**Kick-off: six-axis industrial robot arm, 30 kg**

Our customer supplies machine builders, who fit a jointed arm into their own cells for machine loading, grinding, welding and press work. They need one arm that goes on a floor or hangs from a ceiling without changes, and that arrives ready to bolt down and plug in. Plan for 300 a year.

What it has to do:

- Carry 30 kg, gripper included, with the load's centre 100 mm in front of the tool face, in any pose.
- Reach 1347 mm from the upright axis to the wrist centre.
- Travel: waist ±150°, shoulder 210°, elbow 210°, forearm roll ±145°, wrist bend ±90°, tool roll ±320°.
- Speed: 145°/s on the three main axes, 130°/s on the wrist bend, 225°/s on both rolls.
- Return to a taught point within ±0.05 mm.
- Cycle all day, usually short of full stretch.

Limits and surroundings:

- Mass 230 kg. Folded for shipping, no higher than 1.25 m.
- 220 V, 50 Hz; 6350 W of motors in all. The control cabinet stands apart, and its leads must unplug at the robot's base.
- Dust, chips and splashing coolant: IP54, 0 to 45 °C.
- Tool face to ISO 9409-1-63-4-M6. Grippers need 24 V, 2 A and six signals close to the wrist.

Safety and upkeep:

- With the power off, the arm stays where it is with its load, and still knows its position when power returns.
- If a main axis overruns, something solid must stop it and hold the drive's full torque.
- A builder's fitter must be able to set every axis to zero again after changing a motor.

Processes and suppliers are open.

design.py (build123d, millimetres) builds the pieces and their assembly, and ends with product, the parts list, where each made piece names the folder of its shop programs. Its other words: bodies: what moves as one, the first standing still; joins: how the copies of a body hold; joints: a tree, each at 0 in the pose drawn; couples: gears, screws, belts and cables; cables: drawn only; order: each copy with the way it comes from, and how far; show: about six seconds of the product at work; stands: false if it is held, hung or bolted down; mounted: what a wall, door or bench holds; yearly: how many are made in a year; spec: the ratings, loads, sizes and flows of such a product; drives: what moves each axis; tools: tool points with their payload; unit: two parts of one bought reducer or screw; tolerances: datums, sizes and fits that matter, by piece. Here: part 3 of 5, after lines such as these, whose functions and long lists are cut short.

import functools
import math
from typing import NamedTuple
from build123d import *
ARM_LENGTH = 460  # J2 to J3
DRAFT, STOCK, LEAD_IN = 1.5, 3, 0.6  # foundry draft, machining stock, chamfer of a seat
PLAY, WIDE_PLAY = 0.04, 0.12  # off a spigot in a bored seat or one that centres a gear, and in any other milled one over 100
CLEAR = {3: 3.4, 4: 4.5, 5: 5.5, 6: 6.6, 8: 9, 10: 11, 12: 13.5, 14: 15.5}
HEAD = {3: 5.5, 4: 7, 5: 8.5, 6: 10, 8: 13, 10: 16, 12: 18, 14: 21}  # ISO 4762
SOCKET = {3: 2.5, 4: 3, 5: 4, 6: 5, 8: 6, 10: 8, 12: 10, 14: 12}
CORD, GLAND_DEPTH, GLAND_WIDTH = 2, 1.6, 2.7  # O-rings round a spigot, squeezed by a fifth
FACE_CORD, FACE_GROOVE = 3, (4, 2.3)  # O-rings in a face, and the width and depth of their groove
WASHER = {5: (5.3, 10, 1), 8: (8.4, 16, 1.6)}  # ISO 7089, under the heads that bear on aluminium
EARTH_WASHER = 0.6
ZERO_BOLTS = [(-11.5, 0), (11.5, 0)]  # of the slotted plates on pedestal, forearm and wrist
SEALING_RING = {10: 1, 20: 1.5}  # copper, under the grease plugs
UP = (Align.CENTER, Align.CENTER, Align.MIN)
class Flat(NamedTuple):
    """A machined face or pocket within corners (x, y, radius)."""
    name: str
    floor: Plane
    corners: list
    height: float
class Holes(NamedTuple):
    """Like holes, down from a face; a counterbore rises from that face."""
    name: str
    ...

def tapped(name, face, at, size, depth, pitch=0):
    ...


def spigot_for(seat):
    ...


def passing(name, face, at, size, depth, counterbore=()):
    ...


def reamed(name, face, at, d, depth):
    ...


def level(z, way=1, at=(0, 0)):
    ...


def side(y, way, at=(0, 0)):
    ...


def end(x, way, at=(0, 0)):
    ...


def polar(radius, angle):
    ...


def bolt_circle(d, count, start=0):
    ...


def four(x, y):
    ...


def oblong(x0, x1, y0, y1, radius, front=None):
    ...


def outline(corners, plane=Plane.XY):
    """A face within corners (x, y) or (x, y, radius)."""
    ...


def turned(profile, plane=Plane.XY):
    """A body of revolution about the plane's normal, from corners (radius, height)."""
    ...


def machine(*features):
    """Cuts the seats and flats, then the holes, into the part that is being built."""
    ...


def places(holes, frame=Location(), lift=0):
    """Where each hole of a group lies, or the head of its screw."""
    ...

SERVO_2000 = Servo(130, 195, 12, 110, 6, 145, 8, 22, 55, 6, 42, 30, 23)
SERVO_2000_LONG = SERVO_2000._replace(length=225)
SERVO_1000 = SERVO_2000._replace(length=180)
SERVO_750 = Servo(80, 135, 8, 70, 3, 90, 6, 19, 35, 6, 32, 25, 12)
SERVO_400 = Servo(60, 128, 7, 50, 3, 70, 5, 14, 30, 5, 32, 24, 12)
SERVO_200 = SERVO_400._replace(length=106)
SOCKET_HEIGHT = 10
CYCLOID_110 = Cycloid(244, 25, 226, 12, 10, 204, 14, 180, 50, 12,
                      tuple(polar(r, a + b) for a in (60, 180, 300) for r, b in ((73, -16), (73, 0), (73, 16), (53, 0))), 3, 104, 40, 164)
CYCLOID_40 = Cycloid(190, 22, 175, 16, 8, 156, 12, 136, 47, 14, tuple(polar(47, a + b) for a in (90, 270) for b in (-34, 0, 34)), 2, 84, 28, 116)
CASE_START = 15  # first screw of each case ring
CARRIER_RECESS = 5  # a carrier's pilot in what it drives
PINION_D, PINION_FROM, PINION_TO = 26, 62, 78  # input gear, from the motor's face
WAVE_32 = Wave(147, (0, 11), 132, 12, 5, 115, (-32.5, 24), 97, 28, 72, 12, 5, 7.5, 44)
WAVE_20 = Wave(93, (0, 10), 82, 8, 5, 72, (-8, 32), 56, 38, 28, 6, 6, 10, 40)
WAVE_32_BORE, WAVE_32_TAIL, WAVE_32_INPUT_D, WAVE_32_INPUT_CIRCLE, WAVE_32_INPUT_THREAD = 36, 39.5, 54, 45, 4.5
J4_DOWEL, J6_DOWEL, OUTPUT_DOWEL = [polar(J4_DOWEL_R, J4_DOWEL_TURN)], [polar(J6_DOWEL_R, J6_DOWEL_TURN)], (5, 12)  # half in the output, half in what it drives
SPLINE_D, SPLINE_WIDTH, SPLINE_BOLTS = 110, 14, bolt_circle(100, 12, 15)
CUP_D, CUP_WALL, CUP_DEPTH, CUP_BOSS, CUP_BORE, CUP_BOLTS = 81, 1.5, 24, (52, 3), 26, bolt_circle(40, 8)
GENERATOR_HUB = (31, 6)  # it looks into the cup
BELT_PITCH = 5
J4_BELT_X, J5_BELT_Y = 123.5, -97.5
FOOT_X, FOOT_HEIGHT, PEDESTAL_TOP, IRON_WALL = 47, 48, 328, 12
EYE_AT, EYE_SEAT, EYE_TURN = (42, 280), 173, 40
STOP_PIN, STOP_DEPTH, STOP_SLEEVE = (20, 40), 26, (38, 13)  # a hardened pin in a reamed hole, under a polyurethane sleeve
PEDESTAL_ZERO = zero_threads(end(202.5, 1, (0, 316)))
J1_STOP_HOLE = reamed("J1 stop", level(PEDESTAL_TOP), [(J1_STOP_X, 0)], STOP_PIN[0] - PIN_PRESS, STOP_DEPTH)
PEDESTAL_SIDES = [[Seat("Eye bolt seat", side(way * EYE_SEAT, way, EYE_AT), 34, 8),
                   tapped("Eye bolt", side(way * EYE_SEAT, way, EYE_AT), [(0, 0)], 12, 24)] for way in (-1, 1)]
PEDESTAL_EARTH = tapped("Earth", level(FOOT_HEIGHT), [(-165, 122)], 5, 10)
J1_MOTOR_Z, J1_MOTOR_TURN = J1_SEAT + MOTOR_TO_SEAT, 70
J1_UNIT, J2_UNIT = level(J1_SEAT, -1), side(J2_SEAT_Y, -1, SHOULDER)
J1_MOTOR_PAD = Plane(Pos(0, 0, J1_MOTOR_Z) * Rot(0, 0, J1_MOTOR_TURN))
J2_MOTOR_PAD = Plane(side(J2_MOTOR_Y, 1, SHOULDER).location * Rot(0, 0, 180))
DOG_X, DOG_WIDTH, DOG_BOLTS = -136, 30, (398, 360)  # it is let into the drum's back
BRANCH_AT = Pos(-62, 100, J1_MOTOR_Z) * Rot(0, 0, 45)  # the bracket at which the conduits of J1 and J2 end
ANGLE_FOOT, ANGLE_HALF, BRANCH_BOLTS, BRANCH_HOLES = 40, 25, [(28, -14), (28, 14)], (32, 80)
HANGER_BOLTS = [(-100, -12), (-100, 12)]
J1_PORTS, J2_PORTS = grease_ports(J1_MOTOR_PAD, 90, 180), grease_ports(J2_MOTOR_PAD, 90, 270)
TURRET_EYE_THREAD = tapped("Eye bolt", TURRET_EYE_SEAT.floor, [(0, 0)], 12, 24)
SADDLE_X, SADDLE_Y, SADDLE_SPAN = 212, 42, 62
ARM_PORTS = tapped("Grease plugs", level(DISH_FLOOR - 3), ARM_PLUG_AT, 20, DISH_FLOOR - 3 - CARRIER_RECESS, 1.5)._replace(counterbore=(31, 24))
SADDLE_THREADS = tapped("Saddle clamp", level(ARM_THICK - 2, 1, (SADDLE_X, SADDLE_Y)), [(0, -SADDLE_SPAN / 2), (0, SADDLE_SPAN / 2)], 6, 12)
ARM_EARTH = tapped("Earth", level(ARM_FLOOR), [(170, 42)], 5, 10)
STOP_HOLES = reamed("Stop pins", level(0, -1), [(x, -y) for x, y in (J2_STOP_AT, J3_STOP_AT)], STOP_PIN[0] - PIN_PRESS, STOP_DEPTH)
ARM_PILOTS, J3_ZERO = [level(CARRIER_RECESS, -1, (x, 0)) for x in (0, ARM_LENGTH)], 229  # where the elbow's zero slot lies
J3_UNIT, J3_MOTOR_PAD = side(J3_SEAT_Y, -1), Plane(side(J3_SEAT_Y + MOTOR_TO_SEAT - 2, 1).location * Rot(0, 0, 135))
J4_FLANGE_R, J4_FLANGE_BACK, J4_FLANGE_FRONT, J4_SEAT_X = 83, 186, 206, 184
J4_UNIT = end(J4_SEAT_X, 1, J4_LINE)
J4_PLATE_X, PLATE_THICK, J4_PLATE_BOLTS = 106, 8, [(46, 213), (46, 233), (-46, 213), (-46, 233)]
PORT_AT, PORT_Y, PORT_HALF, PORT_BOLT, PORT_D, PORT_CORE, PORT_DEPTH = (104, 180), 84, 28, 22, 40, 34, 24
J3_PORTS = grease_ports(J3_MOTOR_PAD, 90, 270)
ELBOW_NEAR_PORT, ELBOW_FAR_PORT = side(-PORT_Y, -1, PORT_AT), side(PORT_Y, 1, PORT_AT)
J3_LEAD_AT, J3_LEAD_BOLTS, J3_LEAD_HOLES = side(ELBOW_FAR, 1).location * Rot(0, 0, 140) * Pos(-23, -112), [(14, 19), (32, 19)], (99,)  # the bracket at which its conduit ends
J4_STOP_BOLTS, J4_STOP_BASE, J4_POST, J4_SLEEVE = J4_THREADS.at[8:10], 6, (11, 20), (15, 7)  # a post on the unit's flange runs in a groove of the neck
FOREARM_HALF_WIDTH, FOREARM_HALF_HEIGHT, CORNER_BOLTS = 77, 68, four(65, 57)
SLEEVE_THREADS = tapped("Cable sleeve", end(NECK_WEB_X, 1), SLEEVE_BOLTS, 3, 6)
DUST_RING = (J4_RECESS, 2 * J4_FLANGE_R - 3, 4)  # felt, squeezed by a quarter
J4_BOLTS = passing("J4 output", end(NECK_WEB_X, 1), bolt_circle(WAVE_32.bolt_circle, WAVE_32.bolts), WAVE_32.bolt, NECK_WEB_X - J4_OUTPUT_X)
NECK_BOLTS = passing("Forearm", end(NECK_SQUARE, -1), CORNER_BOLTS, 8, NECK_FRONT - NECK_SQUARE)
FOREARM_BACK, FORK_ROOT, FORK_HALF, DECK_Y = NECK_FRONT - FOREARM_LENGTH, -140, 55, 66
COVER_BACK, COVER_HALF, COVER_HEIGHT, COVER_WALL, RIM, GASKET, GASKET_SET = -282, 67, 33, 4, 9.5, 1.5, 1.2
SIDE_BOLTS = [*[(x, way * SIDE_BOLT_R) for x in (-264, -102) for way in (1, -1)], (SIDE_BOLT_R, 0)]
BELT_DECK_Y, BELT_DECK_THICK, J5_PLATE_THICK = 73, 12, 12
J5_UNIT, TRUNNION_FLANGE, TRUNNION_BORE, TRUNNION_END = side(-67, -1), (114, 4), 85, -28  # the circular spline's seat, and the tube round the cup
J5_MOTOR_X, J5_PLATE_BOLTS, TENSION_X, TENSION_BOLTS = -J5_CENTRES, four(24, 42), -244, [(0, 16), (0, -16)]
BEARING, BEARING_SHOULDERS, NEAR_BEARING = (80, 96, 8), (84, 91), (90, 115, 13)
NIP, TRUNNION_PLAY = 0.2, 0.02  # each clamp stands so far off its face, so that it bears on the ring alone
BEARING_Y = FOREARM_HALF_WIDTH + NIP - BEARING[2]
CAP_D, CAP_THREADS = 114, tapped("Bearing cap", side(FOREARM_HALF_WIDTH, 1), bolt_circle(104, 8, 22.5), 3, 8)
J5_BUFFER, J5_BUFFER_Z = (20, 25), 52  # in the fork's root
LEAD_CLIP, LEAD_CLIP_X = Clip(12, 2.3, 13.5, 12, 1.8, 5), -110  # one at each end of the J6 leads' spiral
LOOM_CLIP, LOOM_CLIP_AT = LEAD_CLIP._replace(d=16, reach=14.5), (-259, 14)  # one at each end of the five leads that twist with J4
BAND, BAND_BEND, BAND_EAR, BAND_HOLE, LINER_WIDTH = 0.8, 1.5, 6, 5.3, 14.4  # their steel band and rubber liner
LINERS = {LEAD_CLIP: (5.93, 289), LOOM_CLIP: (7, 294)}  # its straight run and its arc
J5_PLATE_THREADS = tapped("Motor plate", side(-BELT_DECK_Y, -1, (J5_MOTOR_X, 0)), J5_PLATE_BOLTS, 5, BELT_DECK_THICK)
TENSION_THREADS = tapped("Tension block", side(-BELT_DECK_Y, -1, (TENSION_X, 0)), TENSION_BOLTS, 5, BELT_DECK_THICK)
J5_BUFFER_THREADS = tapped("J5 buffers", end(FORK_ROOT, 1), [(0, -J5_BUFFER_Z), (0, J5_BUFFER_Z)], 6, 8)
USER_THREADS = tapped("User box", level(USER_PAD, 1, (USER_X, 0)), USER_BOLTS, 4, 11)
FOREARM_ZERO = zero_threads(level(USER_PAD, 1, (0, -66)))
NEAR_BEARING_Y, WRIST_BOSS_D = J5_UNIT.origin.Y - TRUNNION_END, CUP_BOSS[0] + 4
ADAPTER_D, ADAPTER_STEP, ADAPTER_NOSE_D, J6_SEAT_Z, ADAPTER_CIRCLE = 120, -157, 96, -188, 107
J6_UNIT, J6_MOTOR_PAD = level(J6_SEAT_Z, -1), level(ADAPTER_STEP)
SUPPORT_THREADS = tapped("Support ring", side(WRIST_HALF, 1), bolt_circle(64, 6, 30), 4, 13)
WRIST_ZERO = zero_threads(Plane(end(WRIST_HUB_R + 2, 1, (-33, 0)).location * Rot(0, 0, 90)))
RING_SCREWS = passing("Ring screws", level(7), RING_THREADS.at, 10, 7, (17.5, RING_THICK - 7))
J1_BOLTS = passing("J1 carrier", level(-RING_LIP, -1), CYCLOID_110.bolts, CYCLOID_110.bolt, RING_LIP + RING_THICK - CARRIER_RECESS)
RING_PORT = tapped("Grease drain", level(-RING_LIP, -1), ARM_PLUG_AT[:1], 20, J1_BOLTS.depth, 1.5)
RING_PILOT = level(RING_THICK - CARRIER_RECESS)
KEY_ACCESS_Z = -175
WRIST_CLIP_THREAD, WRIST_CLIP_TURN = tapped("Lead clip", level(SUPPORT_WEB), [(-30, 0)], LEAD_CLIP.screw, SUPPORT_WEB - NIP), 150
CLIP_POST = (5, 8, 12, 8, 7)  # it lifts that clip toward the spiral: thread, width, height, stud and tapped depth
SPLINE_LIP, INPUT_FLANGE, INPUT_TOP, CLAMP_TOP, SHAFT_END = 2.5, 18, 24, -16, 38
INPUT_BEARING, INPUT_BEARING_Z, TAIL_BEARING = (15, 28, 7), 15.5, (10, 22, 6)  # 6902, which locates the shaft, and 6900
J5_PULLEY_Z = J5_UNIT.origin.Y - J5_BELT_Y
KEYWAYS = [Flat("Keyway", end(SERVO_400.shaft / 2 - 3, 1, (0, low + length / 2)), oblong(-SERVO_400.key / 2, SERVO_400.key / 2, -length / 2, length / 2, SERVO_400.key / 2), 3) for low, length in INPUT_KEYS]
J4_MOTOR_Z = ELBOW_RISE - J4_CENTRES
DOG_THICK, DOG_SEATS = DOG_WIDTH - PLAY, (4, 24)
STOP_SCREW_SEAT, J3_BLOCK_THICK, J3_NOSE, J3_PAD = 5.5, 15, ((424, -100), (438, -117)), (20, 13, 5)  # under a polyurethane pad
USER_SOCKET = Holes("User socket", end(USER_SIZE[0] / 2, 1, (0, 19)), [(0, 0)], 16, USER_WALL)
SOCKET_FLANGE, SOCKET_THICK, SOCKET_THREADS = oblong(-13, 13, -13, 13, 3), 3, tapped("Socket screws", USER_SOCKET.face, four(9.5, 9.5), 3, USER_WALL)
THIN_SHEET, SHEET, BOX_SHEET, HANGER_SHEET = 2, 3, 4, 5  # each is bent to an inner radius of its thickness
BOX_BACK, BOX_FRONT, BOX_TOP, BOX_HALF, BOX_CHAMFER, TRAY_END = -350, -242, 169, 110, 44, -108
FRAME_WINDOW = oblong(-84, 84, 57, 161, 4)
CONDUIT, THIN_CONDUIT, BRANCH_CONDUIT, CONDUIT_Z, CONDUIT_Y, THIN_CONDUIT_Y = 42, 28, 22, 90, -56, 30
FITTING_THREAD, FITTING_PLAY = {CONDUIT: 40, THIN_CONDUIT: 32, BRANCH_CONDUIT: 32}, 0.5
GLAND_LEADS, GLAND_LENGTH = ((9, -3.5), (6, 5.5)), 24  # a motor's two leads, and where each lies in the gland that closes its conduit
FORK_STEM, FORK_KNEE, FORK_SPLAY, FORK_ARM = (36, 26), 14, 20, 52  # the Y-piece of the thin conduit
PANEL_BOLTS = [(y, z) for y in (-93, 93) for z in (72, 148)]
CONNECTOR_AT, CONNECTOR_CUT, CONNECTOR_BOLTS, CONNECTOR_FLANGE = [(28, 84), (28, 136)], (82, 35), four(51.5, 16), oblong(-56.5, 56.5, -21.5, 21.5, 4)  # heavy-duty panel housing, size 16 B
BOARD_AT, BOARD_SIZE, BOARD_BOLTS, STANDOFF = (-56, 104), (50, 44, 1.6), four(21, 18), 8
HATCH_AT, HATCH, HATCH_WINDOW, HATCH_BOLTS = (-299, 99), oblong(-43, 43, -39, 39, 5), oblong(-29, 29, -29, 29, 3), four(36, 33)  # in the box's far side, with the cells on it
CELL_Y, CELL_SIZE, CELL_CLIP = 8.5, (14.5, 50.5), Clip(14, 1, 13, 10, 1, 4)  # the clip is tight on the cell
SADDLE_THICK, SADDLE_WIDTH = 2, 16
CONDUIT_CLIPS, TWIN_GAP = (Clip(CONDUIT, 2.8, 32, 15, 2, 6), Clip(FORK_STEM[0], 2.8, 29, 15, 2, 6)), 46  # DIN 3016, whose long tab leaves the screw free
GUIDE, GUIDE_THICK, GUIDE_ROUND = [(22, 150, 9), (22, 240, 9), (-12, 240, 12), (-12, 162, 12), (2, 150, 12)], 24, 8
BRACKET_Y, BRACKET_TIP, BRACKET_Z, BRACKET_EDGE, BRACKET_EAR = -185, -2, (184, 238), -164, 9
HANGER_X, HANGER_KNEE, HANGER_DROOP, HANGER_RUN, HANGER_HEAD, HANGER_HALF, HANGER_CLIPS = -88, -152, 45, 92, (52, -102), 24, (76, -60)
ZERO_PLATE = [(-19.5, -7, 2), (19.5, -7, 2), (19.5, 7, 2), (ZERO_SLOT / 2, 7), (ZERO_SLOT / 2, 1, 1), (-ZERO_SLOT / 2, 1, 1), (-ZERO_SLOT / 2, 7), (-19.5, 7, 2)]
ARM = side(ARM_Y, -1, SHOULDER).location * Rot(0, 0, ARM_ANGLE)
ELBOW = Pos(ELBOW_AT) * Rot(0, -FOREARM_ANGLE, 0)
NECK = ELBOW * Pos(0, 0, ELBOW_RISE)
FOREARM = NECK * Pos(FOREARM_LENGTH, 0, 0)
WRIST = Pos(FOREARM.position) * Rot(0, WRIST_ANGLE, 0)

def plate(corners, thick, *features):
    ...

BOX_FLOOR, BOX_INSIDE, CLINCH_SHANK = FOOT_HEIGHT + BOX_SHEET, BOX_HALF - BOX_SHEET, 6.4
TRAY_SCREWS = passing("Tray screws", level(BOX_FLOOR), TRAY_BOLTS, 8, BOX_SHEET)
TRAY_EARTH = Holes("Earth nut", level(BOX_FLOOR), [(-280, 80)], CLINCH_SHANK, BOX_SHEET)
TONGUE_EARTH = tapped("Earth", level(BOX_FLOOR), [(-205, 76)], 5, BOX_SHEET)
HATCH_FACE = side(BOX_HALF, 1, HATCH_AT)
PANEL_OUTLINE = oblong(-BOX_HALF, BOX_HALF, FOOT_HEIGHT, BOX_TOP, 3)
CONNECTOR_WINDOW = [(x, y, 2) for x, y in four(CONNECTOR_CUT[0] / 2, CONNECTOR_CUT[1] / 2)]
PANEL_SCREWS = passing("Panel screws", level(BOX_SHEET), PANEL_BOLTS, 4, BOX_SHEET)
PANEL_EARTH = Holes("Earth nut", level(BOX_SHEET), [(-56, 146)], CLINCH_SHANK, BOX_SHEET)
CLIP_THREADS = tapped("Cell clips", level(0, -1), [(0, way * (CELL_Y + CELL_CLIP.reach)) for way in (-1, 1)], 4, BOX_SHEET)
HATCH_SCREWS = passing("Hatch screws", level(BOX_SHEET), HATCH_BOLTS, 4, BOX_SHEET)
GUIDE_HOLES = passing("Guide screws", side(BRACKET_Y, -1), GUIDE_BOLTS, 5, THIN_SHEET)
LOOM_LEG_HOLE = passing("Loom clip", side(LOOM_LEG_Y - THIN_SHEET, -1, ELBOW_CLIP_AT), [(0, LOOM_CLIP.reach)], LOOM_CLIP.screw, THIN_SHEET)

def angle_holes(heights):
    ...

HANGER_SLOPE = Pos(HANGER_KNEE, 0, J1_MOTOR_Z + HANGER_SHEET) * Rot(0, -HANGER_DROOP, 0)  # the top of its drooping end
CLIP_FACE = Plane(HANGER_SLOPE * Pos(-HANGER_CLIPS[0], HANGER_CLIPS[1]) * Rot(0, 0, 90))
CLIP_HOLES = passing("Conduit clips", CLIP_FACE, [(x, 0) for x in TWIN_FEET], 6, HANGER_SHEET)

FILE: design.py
HANGER_SCREWS = passing("Hanger screws", level(J1_MOTOR_Z + HANGER_SHEET), HANGER_BOLTS, 6, HANGER_SHEET)
HANGER_EARTH = tapped("Earth", HANGER_SCREWS.face, [(-128, -12)], 5, HANGER_SHEET)


def make_conduit_hanger():
    t, top, knee = HANGER_SHEET, J1_MOTOR_Z + HANGER_SHEET, HANGER_SHEET * math.tan(math.radians(HANGER_DROOP / 2))
    tip, under = ((HANGER_SLOPE * Pos(-HANGER_RUN, 0, z)).position for z in (0, -t))
    with BuildPart() as hanger:
        extrude(outline([(HANGER_X, top), (HANGER_KNEE, top, 2 * t), (tip.X, tip.Z), (under.X, under.Z), (HANGER_KNEE + knee, top - t, t), (HANGER_X, top - t)], side(0, -1)), HANGER_HALF, both=True)
        extrude(outline([(-HANGER_RUN, 0), (-HANGER_RUN, HANGER_HEAD[1], 6), (-HANGER_HEAD[0], HANGER_HEAD[1], 6), (-HANGER_HEAD[0], 0)], Plane(HANGER_SLOPE)), -t)
        machine(CLIP_HOLES, HANGER_SCREWS, HANGER_EARTH)
    return hanger.part


ZERO_SCREWS = passing("Plate screws", level(SHEET), ZERO_BOLTS, 4, SHEET)
GASKET_OUTLINE, GASKET_WINDOW = (oblong(COVER_BACK + rim, COVER_HALF - rim, rim - COVER_HALF, COVER_HALF - rim, 6 + rim / 2, COVER_HALF - rim) for rim in (0, RIM))


def make_zero_plate():
    return plate(ZERO_PLATE, SHEET, ZERO_SCREWS)


def flat_gasket(corners, window, bolts):
    return plate(corners, GASKET, Flat("Window", level(0), window, GASKET), passing("Screws", level(GASKET), bolts, 4, GASKET))


def make_cover_gasket():
    return flat_gasket(GASKET_OUTLINE, GASKET_WINDOW, SIDE_BOLTS)


def make_panel_gasket():
    return flat_gasket(PANEL_OUTLINE, FRAME_WINDOW, PANEL_BOLTS)


def make_hatch_gasket():
    return flat_gasket(HATCH, HATCH_WINDOW, HATCH_BOLTS)


def make_dust_ring():
    with BuildPart() as ring:
        rod(DUST_RING[1], 0, DUST_RING[2])
        rod(DUST_RING[0], 0, DUST_RING[2], Mode.SUBTRACT)
    return ring.part


BOARD_OUTLINE = oblong(-BOARD_SIZE[0] / 2, BOARD_SIZE[0] / 2, -BOARD_SIZE[1] / 2, BOARD_SIZE[1] / 2, 0)
BOARD_SCREWS = Holes("Board screws", level(BOARD_SIZE[2]), BOARD_BOLTS, 3.2, BOARD_SIZE[2])


def make_battery_board():
    return plate(BOARD_OUTLINE, BOARD_SIZE[2], BOARD_SCREWS)


# ---- Bought: screws and small parts
def rod(d, low, high, mode=Mode.ADD, at=(0, 0)):
    with Locations((*at, low)):
        Cylinder(d / 2, high - low, align=UP, mode=mode)


def hexagon(across, low, high):
    return Solid.extrude(outline(bolt_circle(across / math.cos(math.radians(30)), 6), level(low)), (0, 0, high - low))


@functools.cache
def make_screw(size, length):  # ISO 4762
    r, head, c = size / 2, HEAD[size] / 2, size / 10
    with BuildPart() as screw:
        add(turned([(0, -length), (r - c, -length), (r, c - length), (r, 0), (head, 0), (head, size - c), (head - c, size), (0, size)]))
        add(hexagon(SOCKET[size], 0.45 * size, size), mode=Mode.SUBTRACT)
    return screw.part


@functools.cache
def make_set_screw(size, length):  # ISO 4026
    with BuildPart() as screw:
        rod(size, -length, 0)
        add(hexagon(size / 2, -size / 2, 0), mode=Mode.SUBTRACT)
    return screw.part


def tube(bore, d, length):
    with BuildPart() as ring:
        rod(d, 0, length)
        rod(bore, 0, length, Mode.SUBTRACT)
    return ring.part


@functools.cache
def make_washer(size):  # ISO 7089
    return tube(*WASHER[size])


def make_earth_washer():  # DIN 6798 A; its teeth, which bite through the paint, are drawn flat
    return tube(5.3, 10, EARTH_WASHER)


@functools.cache
def make_dowel(d, length):  # ISO 8734, m6
    r, c = d / 2 + 0.005, d / 20
    with BuildPart() as pin:
        add(turned([(0, 0), (r - c, 0), (r, 3 * c), (r, length - c), (r - c, length), (0, length)]))
    return pin.part


def make_key(length):  # DIN 6885 A
    with BuildPart() as key:
        with BuildSketch():
            SlotOverall(length, SERVO_400.key)
        extrude(amount=SERVO_400.key)
        chamfer(key.faces().filter_by(Plane.XY).edges(), 0.3)
    return key.part


@functools.cache
def make_grease_plug(size, length, collar, thick):  # DIN 908
    with BuildPart() as plug:
        rod(size, -length, 0)
        rod(collar, 0, thick)
        add(hexagon(size / 2, thick - size * 0.4, thick), mode=Mode.SUBTRACT)
    return plug.part

@functools.cache
def make_sealing_ring(size):  # DIN 7603
    with BuildPart() as ring:
        rod(size + 4, 0, SEALING_RING[size])
        rod(size + 0.2, 0, SEALING_RING[size], Mode.SUBTRACT)
    return ring.part


@functools.cache
def make_stop_nut(size):  # ISO 7040
    across, flats, height = {5: (8, 4.7, 6.2), 6: (10, 5.2, 7)}[size]
    with BuildPart() as nut:
        add(hexagon(across, 0, flats))
        rod(0.9 * across, 0, height)
        rod(size, 0, height, Mode.SUBTRACT)
    return nut.part


@functools.cache
def make_o_ring(bore, cord=CORD):
    with BuildPart() as ring:
        Torus((bore + cord) / 2, cord / 2)
    return ring.part


def make_eye_bolt():  # DIN 580 M12
    with BuildPart() as eye:
        rod(12, -20.5, 0)
        add(turned([(0, 0), (15, 0), (15, 4), (9, 10), (0, 10)]))
        with Locations(side(0, 1, (0, 26.5))):
            Torus(21, 6)
        rod(40, -3, 0, Mode.SUBTRACT)
        rod(12, -4, 0)
    return eye.part


def make_stop_sleeve():
    return tube(STOP_PIN[0] + PLAY + 0.01, *STOP_SLEEVE)


def make_j4_stop_sleeve():
    return tube(J4_POST[0] + PLAY, *J4_SLEEVE)


def make_j3_pad():
    with BuildPart() as pad:
        Box(*J3_PAD, align=UP)
    return pad.part


def make_j5_buffer():
    r, length = J5_BUFFER[0] / 2, J5_BUFFER[1]
    with BuildPart() as buffer:
        add(turned([(0, -10), (3, -10), (3, 0), (r, 0), (r, length, 3), (0, length)]))
    return buffer.part


def raceway(size):
    """The outer ring's inner side: radius and height of each corner."""
    bore, d, w = size
    land, groove = d / 2 - 0.165 * (d - bore), d / 2 - 0.1 * (d - bore)
    return [(land, w / 4), (groove, w / 2), (land, 3 * w / 4)]


def make_bearing_outer(size):
    r, w, land = (size[1] - PLAY) / 2, size[2], raceway(size)[0][0]
    with BuildPart() as ring:
        add(turned([(land, w), (r, w), (r, 0), (land, 0), *raceway(size)]))
    return ring.part


def make_bearing_inner(size):  # with its balls or rollers, and its seals
    r, w, balls = size[0] / 2, size[2], [(radius - 0.05, z) for radius, z in raceway(size)]
    land, seal = r + 0.165 * (size[1] - size[0]), balls[0][0]
    with BuildPart() as ring:
        add(turned([(r, 0), (land, 0), (land, 0.5), (seal, 0.5), *balls, (seal, w - 0.5), (land, w - 0.5), (land, w), (r, w)]))
    return ring.part


# ---- Bought: servo motors; z = 0 is the flange's face, the sockets look along x
def servo_section(servo, z):
    half, inner = servo.square / 2, servo.circle / 2 * math.sqrt(0.5) - HEAD[servo.screw] / 2 - 1.5
    quarter = [(half, inner, 1.5), (inner, inner, HEAD[servo.screw] / 2), (inner, half, 1.5)]
    corners = [(*(Rot(0, 0, 90 * k) * Pos(x, y)).position, r) for k in range(4) for x, y, r in quarter]
    return outline([(x, y, r) for x, y, _, r in corners], level(z))


def servo_sockets(servo):
    """The feet of the power and the encoder socket; the smallest motor has both on its tail."""
    if servo == SERVO_200:
        return [Pos(x, 0, -servo.length) * Rot(180, 0, 0) for x in (-12, 12)]
    return [end(servo.square / 2, 1, (0, servo.brake + servo.cap + servo.plug - servo.length)).location, end(0.4 * servo.square + 1, 1, (0, servo.cap / 2 - servo.length)).location]


def keyway(servo, low, high, room=0):
    """The parallel key of a shaft, or its way in a hub."""
    return Solid.extrude(outline(oblong(0, servo.shaft / 2 + 0.4 * servo.key + room, -servo.key / 2, servo.key / 2, 0), level(low)), (0, 0, high - low))


@functools.cache
def make_stator(servo):
    back, half, pilot = servo.brake + servo.cap - servo.length, servo.square / 2, (servo.pilot - PLAY) / 2
    with BuildPart() as stator:
        extrude(outline(oblong(-half, half, -half, half, 0), level(-servo.flange)), servo.flange)
        rod(servo.circle + HEAD[servo.screw] + 3, -servo.flange, 0, Mode.INTERSECT)
        extrude(servo_section(servo, back), -back - servo.flange)
        add(turned([(0, 0), (pilot, 0), (pilot, servo.pilot_height - LEAD_IN), (pilot - LEAD_IN, servo.pilot_height), (0, servo.pilot_height)]))
        with Locations((0, 0, back + 4)), PolarLocations(half, 4), Locations((0, -0.2 * servo.square), (0, 0.2 * servo.square)):  # flutes of the case
            Box(2, 0.07 * servo.square, -back - servo.flange - 8, align=UP, mode=Mode.SUBTRACT)
        rod(0.56 * servo.square + 1, back + 7, -servo.flange - 7, Mode.SUBTRACT)
        rod(servo.shaft + 3.1, back, servo.pilot_height, Mode.SUBTRACT)
        machine(passing("Screws", level(-servo.flange, -1), bolt_circle(servo.circle, 4, 45), servo.screw, servo.flange))
        if servo != SERVO_200:
            with Locations(servo_sockets(servo)[0]):
                rod(servo.plug, -1, SOCKET_HEIGHT)
    return stator.part


@functools.cache
def make_rotor(servo):
    back, shaft, journal, drum = servo.brake + servo.cap - servo.length, servo.shaft / 2 - 0.01, servo.shaft / 2 + 1.5, 0.28 * servo.square
    disc, tail = back - 10, servo.cap / 2 - servo.length
    with BuildPart() as rotor:
        add(turned([(0, servo.reach), (shaft - 0.5, servo.reach), (shaft, servo.reach - 0.5), (shaft, servo.pilot_height), (journal, servo.pilot_height), (journal, -servo.flange - 7.2), (drum, -servo.flange - 7.2),
                    (drum, back + 7.2), (journal, back + 7.2), (journal, disc + 3), (drum, disc + 3), (drum, disc), (journal, disc),  # magnets, then the brake's disc
                    (journal, back - servo.brake + 1), (4, back - servo.brake + 1), (4, tail + 1), (0.6 * drum, tail + 1), (0.6 * drum, tail), (0, tail)]))  # the encoder's disc
        add(keyway(servo, 0.45 * servo.reach, servo.reach - 1.5))
        if servo.square == SERVO_2000.square:
            rod(6, servo.reach - 20, servo.reach, Mode.SUBTRACT)
    return rotor.part


@functools.cache
def make_brake(servo):
    back = servo.brake + servo.cap - servo.length
    with BuildPart() as brake:
        extrude(servo_section(servo, back - servo.brake), servo.brake)
        rod(0.56 * servo.square + 2, back - 10.2, back - 6.8, Mode.SUBTRACT)
        rod(servo.shaft + 4, back - servo.brake, back, Mode.SUBTRACT)
    return brake.part


@functools.cache
def make_encoder(servo):
    with BuildPart() as encoder:
        add(turned([(0, 0), (0.4 * servo.square, 0, 3), (0.4 * servo.square, servo.cap), (0.2 * servo.square, servo.cap), (0.2 * servo.square, 6), (0, 6)], level(-servo.length)))
        with Locations(*servo_sockets(servo)[servo != SERVO_200:]):
            rod(servo.plug, -5, SOCKET_HEIGHT)
    return encoder.part


@functools.cache
def make_plug(size):
    """A keyed angle plug with a coupling ring; its lead leaves along x."""
    with BuildPart() as plug:
        add(turned([(size / 2, 1), (size / 2 + 2, 1), (size / 2 + 2, plug_height(size) + size / 2, 3), (0, plug_height(size) + size / 2), (0, SOCKET_HEIGHT), (size / 2, SOCKET_HEIGHT)]))
        with Locations(end(0, 1, (0, plug_height(size)))):
            rod(0.8 * size, 0, 1.4 * size)
    return plug.part


def plug_height(size):
    return SOCKET_HEIGHT + size / 2


# ---- Bought: reducers
@functools.cache
def make_cycloid_case(size):
    bore, body = size.carrier / 2 + 0.3, (size.body - PLAY) / 2
    with BuildPart() as case:
        add(turned([(bore, -size.back), (body - 1, -size.back), (body, 1 - size.back), (body, 0), (size.d / 2, 0), (size.d / 2, size.flange), (body, size.flange), (body, size.face - 10),
                    (bore, size.face - 10), (bore, 20), (bore - 7, 15), (bore - 7, 3), (bore, -2)]))  # the ring of pins lies between the two main bearings
        machine(passing("Screws", level(size.flange), bolt_circle(size.circle, size.count, CASE_START), size.screw, size.flange),
                Holes("Jacking hole", level(size.flange), [polar(size.circle / 2, CASE_START + 540 / size.count)], size.screw, 12))
    return case.part


@functools.cache
def make_cycloid_carrier(size):
    r, back = spigot_for(size.carrier) / 2, -size.back - 2
    with BuildPart() as carrier:
        add(turned([(22, back), (r, back), (r, -2.2), (r - 7, 2.8), (r - 7, 15.2), (r, 20.2), (r, size.face - LEAD_IN), (r - LEAD_IN, size.face), (0, size.face), (0, 10), (22, 10)]))
        for at in bolt_circle(size.crank_circle, size.cranks):  # the cranks' spur gears
            rod(20, back - 2, back + 1, at=at)
            rod(size.crank_circle - PINION_D - 1, back - 12, back - 1, at=at)
        machine(Holes("Output threads", level(size.face), size.bolts, size.bolt, 24), Holes("Centre bore", level(size.face), [(0, 0)], PINION_D - 2, size.face - 10),
                Holes("Crankshaft bores", level(size.face), bolt_circle(size.crank_circle, size.cranks), size.crank_bore, 8))  # all are open to the grease
    return carrier.part


@functools.cache
def make_input_gear():
    shaft = SERVO_2000
    with BuildPart() as gear:
        add(turned([(shaft.shaft / 2, 12), (20, 12), (20, PINION_FROM - 3), (PINION_D / 2, PINION_FROM), (PINION_D / 2, PINION_TO), (CLEAR[6] / 2, PINION_TO), (CLEAR[6] / 2, shaft.reach), (shaft.shaft / 2, shaft.reach)]))
        add(keyway(shaft, 12, shaft.reach, 0.3), mode=Mode.SUBTRACT)
    return gear.part


def flexspline(size):
    """Radius of the cup, and the height of its mouth."""
    return size.output / 2 - 3, size.span[0] + 6


def make_wave_housing(size):
    body, (low, high), (cup, mouth) = spigot_for(size.body) / 2, size.span, flexspline(size)
    bearing = size.output / 2 + 0.2
    with BuildPart() as housing:
        add(turned([(size.core / 2 + 0.2, low), (body - 0.8, low), (body, low + 0.8), (body, size.flange[0]), (size.d / 2, size.flange[0]), (size.d / 2, size.flange[1]), (body, size.flange[1]),
                    (body, high - 0.8), (body - 0.8, high), (bearing, high), (bearing, high - 2), (bearing + 3, high - 5), (bearing, high - 8), (bearing, high - 10.3), (cup + 0.3, high - 10.3),
                    (cup + 0.3, mouth - 1), (size.core / 2 + 0.2, mouth - 1)]))
        machine(passing("Screws", level(size.flange[1]), bolt_circle(size.circle, size.count, 180 / size.count), size.screw, size.flange[1] - size.flange[0]))
    return housing.part


def make_wave_output(size):
    r, high, (cup, mouth) = spigot_for(size.output) / 2, size.span[1], flexspline(size)
    with BuildPart() as output:
        add(turned([(cup - 1, mouth), (cup, mouth), (cup, high - 10), (r, high - 10), (r, high - 8), (r + 3, high - 5), (r, high - 2), (r, size.face - LEAD_IN), (r - LEAD_IN, size.face),
                    (0, size.face), (0, high - 11), (cup - 1, high - 11)]))  # the flexspline's cup, and the crossed roller race
        machine(Holes("Output threads", level(size.face), bolt_circle(size.bolt_circle, size.bolts), size.bolt, size.thread), output_dowel(size, J6_DOWEL))
    return output.part


def output_dowel(size, at):
    return reamed("Dowel", level(size.face), at, OUTPUT_DOWEL[0], OUTPUT_DOWEL[1] / 2)


def make_wave_generator(size):  # with a keyed hub for the motor's shaft
    (cup, mouth), hub = flexspline(size), J6_SEAT_Z - KEY_ACCESS_Z
    with BuildPart() as generator:
        rod(2 * cup - 2.4, mouth, mouth + 9)
        rod(size.core, size.span[0], mouth)
        rod(SERVO_200.shaft + 11, hub - 5, mouth)
        rod(SERVO_200.shaft, hub - 5, mouth + 9, Mode.SUBTRACT)
        add(keyway(SERVO_200, hub - 5, mouth + 9, 0.3), mode=Mode.SUBTRACT)
        with Locations(side(0, 1, (0, hub))):
            rod(4, 0, 20, Mode.SUBTRACT)
    return generator.part


def make_circular_spline():
    r, bore, c = (SPLINE_D - PLAY) / 2, CUP_D / 2 + 0.3, LEAD_IN
    with BuildPart() as spline:
        add(turned([(bore, 0), (r - c, 0), (r, c), (r, SPLINE_WIDTH - c), (r - c, SPLINE_WIDTH), (bore, SPLINE_WIDTH)]))
        machine(passing("Screws", level(SPLINE_WIDTH), SPLINE_BOLTS, 5, SPLINE_WIDTH))
    return spline.part


def make_flexspline():
    r, boss, low, top = CUP_D / 2, CUP_BOSS[0] / 2, -CUP_DEPTH, CUP_BOSS[1] - CUP_DEPTH
    with BuildPart() as cup:
        add(turned([(CUP_BORE / 2, low), (boss, low), (boss, low + 0.5), (r, low + 0.5, 4), (r, SPLINE_WIDTH), (r - CUP_WALL, SPLINE_WIDTH), (r - CUP_WALL, low + 0.5 + CUP_WALL, 4 - CUP_WALL),
                    (boss, low + 0.5 + CUP_WALL), (boss, top), (CUP_BORE / 2, top)]))
        machine(passing("Screws", level(top), CUP_BOLTS, 8, CUP_BOSS[1]))
    return cup.part


def make_cup_generator():
    with BuildPart() as generator:
        rod(CUP_D - 2 * CUP_WALL - 0.6, 0, SPLINE_WIDTH)
        rod(GENERATOR_HUB[0], -GENERATOR_HUB[1], 0)
        add(turned(oblong(0.38 * CUP_D, 0.44 * CUP_D, SPLINE_WIDTH - 2, SPLINE_WIDTH, 0)), mode=Mode.SUBTRACT)  # where the balls run
        rod(SERVO_400.shaft, -GENERATOR_HUB[1], SPLINE_WIDTH, Mode.SUBTRACT)
        add(keyway(SERVO_400, -GENERATOR_HUB[1], SPLINE_WIDTH, 0.3), mode=Mode.SUBTRACT)
        with Locations(side(0, 1, (0, -GENERATOR_HUB[1] / 2))):
            rod(4, 0, 20, Mode.SUBTRACT)
    return generator.part


def roller_race(size, room=0):
    """The vee in which a unit's crossed rollers run."""
    r, middle = size.output / 2 + room, size.span[1] - 8
    return turned([(r - 1, middle - 5), (r + 4, middle), (r - 1, middle + 5)])


def make_hollow_unit_housing():
    size, (low, high) = WAVE_32, WAVE_32.span
    with BuildPart() as housing:
        rod(size.body, low, high)
        chamfer(housing.edges().filter_by(GeomType.CIRCLE), 0.8)
        rod(size.d, *size.flange)
        machine(passing("Screws", level(size.flange[1]), bolt_circle(size.circle, size.count), size.screw, size.flange[1]))
        add(turned(oblong(size.body / 2 - 0.4, size.body / 2 + 1, 0.8 * low, 0.8 * low + 0.5, 0)), mode=Mode.SUBTRACT)  # joint of the input cover
        for at in bolt_circle(0.86 * size.body, 6, 30):  # sunk screws of the cover
            rod(0.07 * size.body, low, low + 2, Mode.SUBTRACT, at)
        rod(size.output + 0.4, 2, high, Mode.SUBTRACT)  # the output turns in here, on its rollers
        add(roller_race(size, 0.2), mode=Mode.SUBTRACT)
        rod(CUP_D, -SPLINE_WIDTH - 0.3, 2, Mode.SUBTRACT)
        rod(size.core + 0.9, low, high, Mode.SUBTRACT)
    return housing.part


def make_hollow_unit_output():
    size = WAVE_32
    with BuildPart() as output:
        rod(spigot_for(size.output), 2.3, size.face)
        chamfer(output.edges().filter_by(GeomType.CIRCLE), 0.5)
        add(roller_race(size))
        machine(Holes("Output threads", level(size.face), bolt_circle(size.bolt_circle, size.bolts), size.bolt, size.thread), output_dowel(size, J4_DOWEL))
        rod(size.core + 5, size.face - 1, size.face, Mode.SUBTRACT)  # seat of the shaft's seal
        rod(size.core + 0.9, 0, size.face, Mode.SUBTRACT)
    return output.part


def make_hollow_unit_shaft():
    size = WAVE_32
    with BuildPart() as shaft:
        rod(size.core, -WAVE_32_TAIL, size.face + 1)
        rod(WAVE_32_INPUT_D, -WAVE_32_TAIL, size.span[0] - 0.4)
        rod(CUP_D - 0.6, -SPLINE_WIDTH, 0)  # the cam and its bearing
        machine(Holes("Pulley threads", level(-WAVE_32_TAIL, -1), bolt_circle(WAVE_32_INPUT_CIRCLE, 6), 4, WAVE_32_INPUT_THREAD))
        rod(WAVE_32_BORE, -WAVE_32_TAIL, size.face + 1, Mode.SUBTRACT)
        chamfer(shaft.faces().sort_by(Axis.Z)[-1].edges(), 0.5)
    return shaft.part


# ---- Bought: pulleys and belts; z = 0 is the belt's middle
def pitch_radius(teeth):
    return teeth * BELT_PITCH / (2 * math.pi)


def make_pulley(teeth, belt, servo=None, flanged=True):  # the large ones have no flanges, so that the belts slip on
    tip, half = pitch_radius(teeth) - 0.57, belt / 2 + 1
    with BuildSketch(level(-half)) as wheel:
        Circle(tip)
        with PolarLocations(tip - 0.5, teeth):
            SlotOverall(3.6, 3.3, mode=Mode.SUBTRACT)
    with BuildPart() as pulley:
        extrude(wheel.sketch, 2 * half)
        if flanged:
            for low in (-half - 1.5, half):
                rod(2 * tip + 5, low, low + 1.5)
        elif servo:  # its hub bears on the input bearing
            rod(INPUT_BEARING[0] + 4, INPUT_BEARING_Z + INPUT_BEARING[2] - J5_PULLEY_Z, -half)
        if servo:
            rod(servo.shaft, -20, 20, Mode.SUBTRACT)
            add(keyway(servo, -20, 20, 0.3), mode=Mode.SUBTRACT)
            with Locations(side(0, 1)):
                rod(4, 0, tip + 1, Mode.SUBTRACT)
        else:  # the hollow one, centred on the J4 unit's shaft and screwed to its end
            seat = J4_SEAT_X - WAVE_32_TAIL - J4_BELT_X
            rod(WAVE_32_INPUT_D + 6, half + 2, seat + 3)
            rod(WAVE_32_INPUT_D - 2, -half - 1.5, half + 2)
            rod(WAVE_32_INPUT_D + PLAY, seat, seat + 3, Mode.SUBTRACT)
            rod(WAVE_32_BORE, -30, 30, Mode.SUBTRACT)
            machine(passing("Screws", level(-half - 1.5, -1), bolt_circle(WAVE_32_INPUT_CIRCLE, 6), 4, 40))
    return pulley.part


def make_belt(teeth, count, width, centres):
    small, large = (pitch_radius(n) for n in teeth)
    lean = math.asin((small - large) / centres)
    run, wrap = centres * math.cos(lean), large * (math.pi - 2 * lean)

    def point(s, out):
        """The point that lies s along the pitch line, and so far outside it."""
        if s < run:
            return (small + out) * math.sin(lean) + s * math.cos(lean), (small + out) * math.cos(lean) - s * math.sin(lean)
        if s < run + wrap:
            x, y = polar(large + out, 90 - math.degrees(lean + (s - run) / large))
            return centres + x, y
        if s < 2 * run + wrap:
            x, y = point(2 * run + wrap - s - 1e-9, out)
            return x, -y
        return polar(small + out, math.degrees(lean - (s - 2 * run - wrap) / small) - 90)

    step = (2 * run + wrap + small * (math.pi + 2 * lean)) / count
    inside = [point((k + 0.5) * step + u, out) for k in range(count) for u, out in ((-1.5, -0.57), (-0.7, -2.4), (0.7, -2.4), (1.5, -0.57))]
    (x0, y0), (x1, y1), back = point(0, 1.2), point(run, 1.2), 1.2
    with BuildSketch(level(-width / 2)) as loop:
        with BuildLine():
            Line((x0, y0), (x1, y1))
            ThreePointArc((x1, y1), (centres + large + back, 0), (x1, -y1))
            Line((x1, -y1), (x0, -y0))
            ThreePointArc((x0, -y0), (-small - back, 0), (x0, y0))
        make_face()
        Polygon(*inside[::-1], align=None, mode=Mode.SUBTRACT)
    with BuildPart() as belt:
        extrude(loop.sketch, width)
    return belt.part


# ---- Bought: conduit fittings, clamps and electrics
def conduit_socket(conduit):
    return turned([(0, 12), (conduit / 2 + 3, 12), (conduit / 2 + 3, 24), (conduit / 2 + 5, 24), (conduit / 2 + 5, 36, 3), (0, 36)])


@functools.cache
def make_fitting(conduit):
    with BuildPart() as fitting:
        rod(FITTING_THREAD[conduit], -12, 0)
        add(hexagon(max(conduit + 8, FITTING_THREAD[conduit] + 4), 0, 12))
        add(conduit_socket(conduit))
        rod(conduit + 0.4, 16, 36, Mode.SUBTRACT)
        rod(min(FITTING_THREAD[conduit] - 6, conduit - 2), -12, 16, Mode.SUBTRACT)
    return fitting.part


PORT_FLANGE, PORT_THICK = oblong(-PORT_HALF, PORT_HALF, -PORT_HALF, PORT_HALF, 6), 4
PORT_SCREWS = passing("Fitting screws", level(PORT_THICK), four(PORT_BOLT, PORT_BOLT), 4, PORT_THICK)


def make_port_fitting(conduit):
    with BuildPart() as fitting:
        extrude(outline(PORT_FLANGE), PORT_THICK)
        rod(conduit + 6, 0, 12)
        add(conduit_socket(conduit))
        rod(conduit + 0.4, 16, 36, Mode.SUBTRACT)
        rod(conduit - 4, 0, 16, Mode.SUBTRACT)
        machine(PORT_SCREWS)
    return fitting.part


def make_port_gasket():
    return plate(PORT_FLANGE, GASKET, Holes("Port", level(GASKET), [(0, 0)], PORT_D, GASKET), passing("Screws", level(GASKET), PORT_SCREWS.at, 4, GASKET))


def make_lead_gland():  # its cap and its two-hole seal are drawn as one
    d = FITTING_THREAD[THIN_CONDUIT]
    with BuildPart() as cap:
        add(hexagon(d + 6, 0, 14))
        add(turned([(0, 14), (d / 2 + 1, 14), (d / 2 + 1, GLAND_LENGTH, 5), (0, GLAND_LENGTH)]))
        rod(d, 0, 11, Mode.SUBTRACT)
        for lead, y in GLAND_LEADS:
            rod(lead, 0, GLAND_LENGTH, Mode.SUBTRACT, (0, y))
    return cap.part


FORK_ARMS = [Pos(0, 0, FORK_KNEE) * Rot(0, way * FORK_SPLAY, 0) for way in (-1, 1)]


def make_y_piece():
    with BuildPart() as fork:
        rod(FORK_STEM[0], -FORK_STEM[1], FORK_KNEE + 10)
        with Locations(*FORK_ARMS):
            rod(BRANCH_CONDUIT + 7, 0, FORK_ARM)
        with Locations(*FORK_ARMS):
            rod(BRANCH_CONDUIT - 2, 0, FORK_ARM, Mode.SUBTRACT)
            rod(BRANCH_CONDUIT + 0.4, FORK_ARM - 15, FORK_ARM, Mode.SUBTRACT)
        rod(THIN_CONDUIT - 2, -FORK_STEM[1], FORK_KNEE + 6, Mode.SUBTRACT)
        rod(THIN_CONDUIT + 0.4, -FORK_STEM[1], 15 - FORK_STEM[1], Mode.SUBTRACT)
    return fork.part


def make_fitting_seal(conduit):
    with BuildPart() as seal:
        rod(conduit + 8, 0, GASKET)
        rod(FITTING_THREAD[conduit], 0, GASKET, Mode.SUBTRACT)
    return seal.part


def make_lock_nut(conduit):
    with BuildPart() as nut:
        add(hexagon(FITTING_THREAD[conduit] + 6, 0, 5))
        rod(FITTING_THREAD[conduit], 0, 5, Mode.SUBTRACT)
    return nut.part


def make_arm_saddle():
    """A strap over the conduit, which lies along y."""
    r = CONDUIT / 2
    with BuildSketch(side(0, -1)) as strap:
        with Locations((0, SADDLE_THICK / 2)):
            Rectangle(SADDLE_SPAN + 14, SADDLE_THICK)
        for grow, mode in ((SADDLE_THICK, Mode.ADD), (0, Mode.SUBTRACT)):
            add(outline([(-r - grow, 0), (r + grow, 0), (r + grow, CONDUIT + grow, r + grow), (-r - grow, CONDUIT + grow, r + grow)]), mode=mode)
    with BuildPart() as saddle:
        extrude(strap.sketch, SADDLE_WIDTH / 2, both=True)
        machine(passing("Screws", level(SADDLE_THICK), [(-SADDLE_SPAN / 2, 0), (SADDLE_SPAN / 2, 0)], 6, SADDLE_THICK))
    return saddle.part


@functools.cache
def make_p_clip(clip):
    r, half = clip.d / 2 + clip.wall, clip.width / 2
    with BuildPart() as band:
        extrude(outline(oblong(-half, clip.reach, -half, half, 3, 0)), clip.foot)
        with Locations(side(0, 1, (clip.reach, r))):
            Cylinder(r, clip.width)
            Cylinder(clip.d / 2, clip.width, mode=Mode.SUBTRACT)
        machine(passing("Screw", level(clip.foot), [(0, 0)], clip.screw, clip.foot))
    return band.part


@functools.cache
def make_clip_band(clip):  # its loop stands at the origin
    tip, bend, upper = clip.reach + BAND_EAR, BAND_BEND + BAND / 2, clip.foot - BAND / 2
    middle = clip.d / 2 + clip.wall
    r = middle - BAND / 2
    fall = math.degrees(math.asin((middle - upper - bend) / (r + bend)))
    knee = polar(r + bend, fall)[0]
    with BuildPart() as band:
        with BuildLine(Plane.XZ) as path:
            Line((tip, BAND / 2), (0, BAND / 2))
            CenterArc((0, middle), r, -90, -270 - fall)
            CenterArc((knee, upper + bend), bend, 180 - fall, 90 + fall)
            Line((knee, upper), (tip, upper))
        with BuildSketch(Plane(origin=(tip, 0, BAND / 2), x_dir=(0, 1, 0), z_dir=(-1, 0, 0))):
            Rectangle(clip.width, BAND)
        sweep(path=path.line)
        rod(BAND_HOLE, -5, 5, Mode.SUBTRACT, (clip.reach, 0))
        fillet(band.edges().filter_by(Axis.Z).group_by(Axis.X)[-1], 0.4 * clip.width)
    return band.part


@functools.cache
def make_clip_liner(clip):
    run, arc = LINERS[clip]
    with BuildPart() as liner:
        with BuildSketch(Plane.YZ) as channel:  # it grips the band's edges
            with Locations((0, (clip.wall - 0.8) / 2)):
                Rectangle(LINER_WIDTH, clip.wall + 0.8)
            with Locations((0, BAND / 2)):
                Rectangle(clip.width + 0.1, BAND + 0.1, mode=Mode.SUBTRACT)
            with Locations((0, -0.5)):
                Rectangle(clip.width - 4, 1.2, mode=Mode.SUBTRACT)
        extrude(amount=run)
        revolve(channel.sketch, axis=Axis((0, 0, clip.d / 2 + clip.wall), (0, 1, 0)), revolution_arc=arc)
        split(bisect_by=Plane.XY)  # the screw presses its lips flat on the deck
    return liner.part


def make_base_connector():
    (long, wide), wall = CONNECTOR_CUT, 3
    with BuildPart() as housing:
        extrude(outline(CONNECTOR_FLANGE), 4)
        extrude(outline(oblong(-long / 2 - 1, long / 2 + 1, -wide / 2 - 2, wide / 2 + 2, 4)), 27)
        extrude(outline(oblong(wall - long / 2, long / 2 - wall, wall - wide / 2, wide / 2 - wall, 2), level(14)), 13, mode=Mode.SUBTRACT)
        extrude(outline(oblong(wall - long / 2, long / 2 - wall, wall - wide / 2, wide / 2 - wall, 2)), -12)  # the insert's crimp side
        with Locations((0, 0, 14)), GridLocations(7, 6.5, 10, 4):  # contacts
            Cylinder(1.25, 9, align=UP)
        with Locations(*[(x, y, 14) for x, y in four(26, wide / 2 + 3.5)]):  # the latches' levers
            Box(22, 3, 12, align=UP)
        machine(passing("Screws", level(4), CONNECTOR_BOLTS, 4, 4))
    return housing.part


def make_connector_gasket():
    return flat_gasket(CONNECTOR_FLANGE, CONNECTOR_WINDOW, CONNECTOR_BOLTS)


def make_user_socket():
    with BuildPart() as socket:
        extrude(outline(SOCKET_FLANGE), SOCKET_THICK)
        rod(USER_SOCKET.d - 0.4, -8, 0)
        rod(17, SOCKET_THICK, 14)
        rod(12, 6, 14, Mode.SUBTRACT)
        machine(passing("Screws", level(SOCKET_THICK), SOCKET_THREADS.at, 3, SOCKET_THICK))
    return socket.part


def make_earth_lug():  # DIN 46234 5-6
    with BuildPart() as lug:
        extrude(outline(oblong(-9, 5, -5, 5, 1, 5)), 1)
        with Locations(end(-7, -1, (0, 2.8))):
            rod(5.6, 0, 9)
        machine(Holes("Screw", level(1), [(0, 0)], 5.3, 1))
    return lug.part


def make_earth_nut():
    with BuildPart() as nut:
        rod(8.7, 0, 2)
        rod(7, 2, 7.5)
        rod(CLINCH_SHANK, -0.9, 0)
        rod(5, -0.9, 6, Mode.SUBTRACT)
    return nut.part


def make_standoff(size, across, height, stud, depth):
    with BuildPart() as standoff:
        add(hexagon(across, 0, height))
        rod(size, -stud, 0)
        rod(size, height - depth, height, Mode.SUBTRACT)
    return standoff.part


def make_cell():
    with BuildPart() as cell:
        add(turned([(0, -CELL_SIZE[1] / 2), (CELL_SIZE[0] / 2, -CELL_SIZE[1] / 2, 1), (CELL_SIZE[0] / 2, CELL_SIZE[1] / 2, 1), (0, CELL_SIZE[1] / 2)]))
    return cell.part


# ---- Where the units and small pieces sit
FLIP, SQUEEZED = Rot(180, 0, 0), Pos(0, 0, -(GASKET + GASKET_SET) / 2)
WAIST = Pos(0, 0, PEDESTAL_TOP)
J1_CASE, J2_CASE, J3_CASE = J1_UNIT.location, J2_UNIT.location, ELBOW * J3_UNIT.location
J2_CARRIER, J3_CARRIER = ARM * Pos(0, 0, CARRIER_RECESS - CYCLOID_110.face), ARM * Pos(ARM_LENGTH, 0, CARRIER_RECESS - CYCLOID_40.face)
J4_WAVE, J5_WAVE, J6_WAVE = ELBOW * J4_UNIT.location, FOREARM * J5_UNIT.location, WRIST * J6_UNIT.location
J5_OUTPUT = WRIST * J5_UNIT.location
J4_PLATE_AT = ELBOW * end(J4_PLATE_X, -1, (0, J4_MOTOR_Z)).location
J5_PLATE_AT = FOREARM * side(-BELT_DECK_Y - J5_PLATE_THICK, 1, (J5_MOTOR_X, 0)).location
TENSION_AT = FOREARM * TENSION_THREADS.face.location
MOTORS = {  # each axis: its motor, the motor's place, the link that carries it, and the turn of its two plugs
    1: (SERVO_2000, J1_MOTOR_PAD.location * FLIP, "turret", (90, 120)),
    2: (SERVO_2000_LONG, J2_MOTOR_PAD.location * FLIP, "turret", (0, 0)),
    3: (SERVO_1000, ELBOW * J3_MOTOR_PAD.location * FLIP, "elbow", (0, 0)),
    4: (SERVO_750, J4_PLATE_AT * Pos(0, 0, PLATE_THICK) * Rot(0, 0, 90) * FLIP, "elbow", (90, 70)),
    5: (SERVO_400, J5_PLATE_AT * Pos(0, 0, J5_PLATE_THICK) * Rot(0, 0, 180) * FLIP, "forearm", (-20, 120)),
    6: (SERVO_200, WRIST * J6_MOTOR_PAD.location * FLIP, "wrist", (90, 90))}
M1, M2, M3, M4, M5, M6 = (MOTORS[k][1] for k in MOTORS)
PLUGS = {k: [place * socket * Rot(0, 0, turn) for socket, turn in zip(servo_sockets(servo), turns)] for k, (servo, place, _, turns) in MOTORS.items()}
J4_PULLEYS = [M4 * Pos(0, 0, J4_BELT_X - J4_PLATE_X + PLATE_THICK), J4_WAVE * Pos(0, 0, J4_BELT_X - J4_SEAT_X)]
J5_PULLEYS = [M5 * Pos(0, 0, -J5_BELT_Y - BELT_DECK_Y), J5_WAVE * Pos(0, 0, J5_PULLEY_Z)]

BEARINGS = {  # each: its size, the places of its outer and its inner ring, its type and its grams
    "Wrist bearing": (BEARING, *[link * side(BEARING_Y, 1).location for link in (FOREARM, WRIST)], "crossed roller bearing RA8008 UU CC0, preloaded, sealed", 110),
    "Trunnion bearing": (NEAR_BEARING, *[link * side(NEAR_BEARING_Y, -1).location for link in (WRIST, FOREARM)], "ball bearing 6818-2RS", 280),
    "Input bearing": (INPUT_BEARING, *[J5_WAVE * Pos(0, 0, INPUT_BEARING_Z)] * 2, "ball bearing 6902-2RS", 16),
    "Tail bearing": (TAIL_BEARING, *[frame * Pos(0, 0, CLAMP_TOP - TAIL_BEARING[2]) for frame in (J5_OUTPUT, J5_WAVE)], "ball bearing 6900-2RS", 9)}
KEYS = [J5_WAVE * way.floor.location * Rot(0, 0, 90) for way in KEYWAYS]
J5_BUFFERS = places(J5_BUFFER_THREADS, FOREARM)
SUPPORT_AT, CAP_AT = WRIST * SUPPORT_THREADS.face.location, FOREARM * CAP_THREADS.face.offset(NIP).location
ZERO_PLATES = [FOREARM * FOREARM_ZERO.face.location, WRIST * WRIST_ZERO.face.location, PEDESTAL_ZERO.face.location]
TOOL_AT = J6_WAVE * Pos(0, 0, WAVE_20.face)
COVERS = [FOREARM * side(way * (FOREARM_HALF_WIDTH + GASKET_SET), way).location for way in (-1, 1)]
USER_AT = FOREARM * USER_THREADS.face.location
DOG_AT, STOPS_AT = Plane((DOG_X, -DOG_THICK / 2, 0), x_dir=(-1, 0, 0), z_dir=(0, 1, 0)).location, ARM * STOP_HOLES.face.location
STOPS = [*places(J1_STOP_HOLE), *places(STOP_HOLES, ARM)]
NOSE = Vector(J3_NOSE[1]) - Vector(J3_NOSE[0])
J3_PAD_AT = STOPS_AT * Plane(Vector(*J3_NOSE[0], J3_BLOCK_THICK / 2) + NOSE / 2, x_dir=NOSE, z_dir=(-NOSE.Y, NOSE.X, 0)).location
DOWELS = [frame * Pos(*at[0], size.face - OUTPUT_DOWEL[1] / 2) for frame, at, size in ((J4_WAVE, J4_DOWEL, WAVE_32), (J6_WAVE, J6_DOWEL, WAVE_20))]
EYES = [*[seats[0].floor.location * Rot(0, 0, EYE_TURN) for seats in PEDESTAL_SIDES], TURRET_EYE_THREAD.face.location * Rot(0, 0, 90)]
ARM_SADDLE = ARM * SADDLE_THREADS.face.location * Rot(0, 0, 90)
GUIDE_AT, CLIPS_AT = side(BRACKET_Y + THIN_SHEET + GUIDE_THICK, -1).location, CLIP_FACE.location
THICK_CLIP, THIN_CLIP = (clip.d / 2 + clip.wall for clip in CONDUIT_CLIPS)
FORK_AT = CLIPS_AT * Pos(TWIN_GAP, 0, THIN_CLIP) * Rot(90, 0, 0)
CONDUIT_CLIPS_AT = [place * Rot(0, 0, turn) for place, turn in zip(places(CLIP_HOLES), (0, 180))]
STOP_NUTS = [place * FLIP for place in places(CLIP_HOLES, lift=-CLIP_HOLES.depth)]
LEAD_CLIPS = [FOREARM * side(DECK_Y, 1, (LEAD_CLIP_X, 0)).location * Rot(0, 0, -90), places(WRIST_CLIP_THREAD, SUPPORT_AT, CLIP_POST[2])[0] * Rot(0, 0, WRIST_CLIP_TURN) * Pos(-LEAD_CLIP.reach, 0)]
LOOM_CLIPS = [ELBOW * LOOM_LEG_HOLE.face.location * Rot(0, 0, 90), FOREARM * side(BELT_DECK_THICK - BELT_DECK_Y, 1, LOOM_CLIP_AT).location * Rot(0, 0, -90)]
LOOM_NUT = places(LOOM_LEG_HOLE, ELBOW, -THIN_SHEET)[0] * FLIP
SLEEVE_AT = NECK * SLEEVE_THREADS.face.location
GREASE_PORTS = [*places(J1_PORTS), *places(J2_PORTS), *places(J3_PORTS, ELBOW)]
HUB_PORTS = [*places(ARM_PORTS, ARM), *places(RING_PORT, WAIST)]
OUTPUT_FACES = [(frame * face.location * Pos(0, 0, -FACE_GROOVE[1] / 2)) for frame, face in ((WAIST, RING_PILOT), (ARM, ARM_PILOTS[0]), (ARM, ARM_PILOTS[1]))]
PORTS = [ELBOW * port.location * Pos(0, 0, GASKET_SET) for port in (ELBOW_NEAR_PORT, ELBOW_FAR_PORT)]
BOX_FITTINGS = [end(BOX_FRONT + GASKET_SET, 1, (y, CONDUIT_Z)).location for y in (CONDUIT_Y, THIN_CONDUIT_Y)]
# Where the conduits of J1, J2 and J3 end: a fitting before each bracket, and a gland behind it
LEAD_ENDS = [*places(angle_holes(BRANCH_HOLES), BRANCH_AT)[::-1], *places(angle_holes(J3_LEAD_HOLES), ELBOW * J3_LEAD_AT)]
GLANDS = [place * Pos(0, 0, -SHEET) * Rot(0, 180, 0) for place in LEAD_ENDS]
J4_STOP_AT = J4_WAVE * Pos(0, 0, WAVE_32.flange[1])
PANEL_AT = end(BOX_BACK - GASKET_SET, -1).location
EARTH_NUTS = [places(PANEL_EARTH, PANEL_AT)[0], places(TRAY_EARTH, lift=-BOX_SHEET)[0] * FLIP]
EARTH_LUGS = [nut * Pos(0, 0, -BOX_SHEET) * FLIP * Rot(0, 0, turn) for nut, turn in zip(EARTH_NUTS, (180, 0))]
BONDS = [places(holes, frame)[0] * Rot(0, 0, turn) for holes, frame, turn in ((TONGUE_EARTH, Location(), -90), (PEDESTAL_EARTH, Location(), 0), (HANGER_EARTH, Location(), 90), (ARM_EARTH, ARM, 0))]
EARTH_LUGS += [bond * Pos(0, 0, EARTH_WASHER) for bond in BONDS]
HATCH_LID = HATCH_FACE.offset(GASKET_SET).location
CONNECTORS = [PANEL_AT * Pos(x, y, BOX_SHEET + GASKET_SET) for x, y in CONNECTOR_AT]
BOARD = PANEL_AT * Pos(*BOARD_AT, -STANDOFF) * FLIP
CLIPS = [place * Rot(0, 0, turn) for place, turn in zip(places(CLIP_THREADS, HATCH_LID), (90, -90))]
CELLS = [HATCH_LID * Pos(0, way * CELL_Y, -CELL_CLIP.d / 2 - CELL_CLIP.wall) * Rot(0, 90, 0) for way in (1, -1)]
SET_SCREWS = [*[pulley * side(servo.shaft / 2 + 4.99, 1).location for pulley, servo in zip((J4_PULLEYS[0], *J5_PULLEYS), (SERVO_750, SERVO_400, SERVO_400))],
              *[frame * side(SERVO_200.shaft / 2 + 4.99, 1, (0, z)).location for frame, z in ((J6_WAVE, J6_SEAT_Z - KEY_ACCESS_Z), (J5_WAVE, -GENERATOR_HUB[1] / 2))]]
WASHERS = {"J4 output washer": (5, places(J4_BOLTS, NECK)), "Neck washer": (8, places(NECK_BOLTS, NECK)), "J5 plate washer": (5, places(J5_PLATE_THREADS, FOREARM, J5_PLATE_THICK))}


def o_ring(frame):
    return frame * Pos(0, 0, -GLAND_DEPTH / 2)


def on_washers(name):
    size, seats = WASHERS[name]
    return [seat * Pos(0, 0, WASHER[size][2]) for seat in seats]


def motor_screws(k):
    servo, place = MOTORS[k][:2]
    return [place * FLIP * Pos(x, y, servo.flange) for x, y in bolt_circle(servo.circle, 4, 45)]


# Every cap screw: thread, length, the body that it belongs to, and the places of its heads.
# All are class 12.9; they and the set screws go in with medium thread lock, which also seals the tapped through holes
SCREWS = {
    "Waist ring screw": (10, 20, "base", places(RING_SCREWS, WAIST)),
    "J1 carrier screw": (12, 35, "base", places(J1_BOLTS, WAIST)),
    "Tray screw": (8, 16, "base", places(TRAY_SCREWS)),
    "Panel earth screw": (5, 8, "base", [EARTH_LUGS[0] * Pos(0, 0, 1)]),
    "Tray earth screw": (5, 8, "base", [EARTH_LUGS[1] * Pos(0, 0, 1)]),
    "Pedestal earth screw": (5, 8, "base", [lug * Pos(0, 0, 1) for lug in EARTH_LUGS[2:4]]),
    "Hatch screw": (4, 10, "base", places(HATCH_SCREWS, HATCH_LID)),
    "Guide screw": (5, 16, "base", places(GUIDE_HOLES)),
    "Panel screw": (4, 10, "base", places(PANEL_SCREWS, PANEL_AT)),
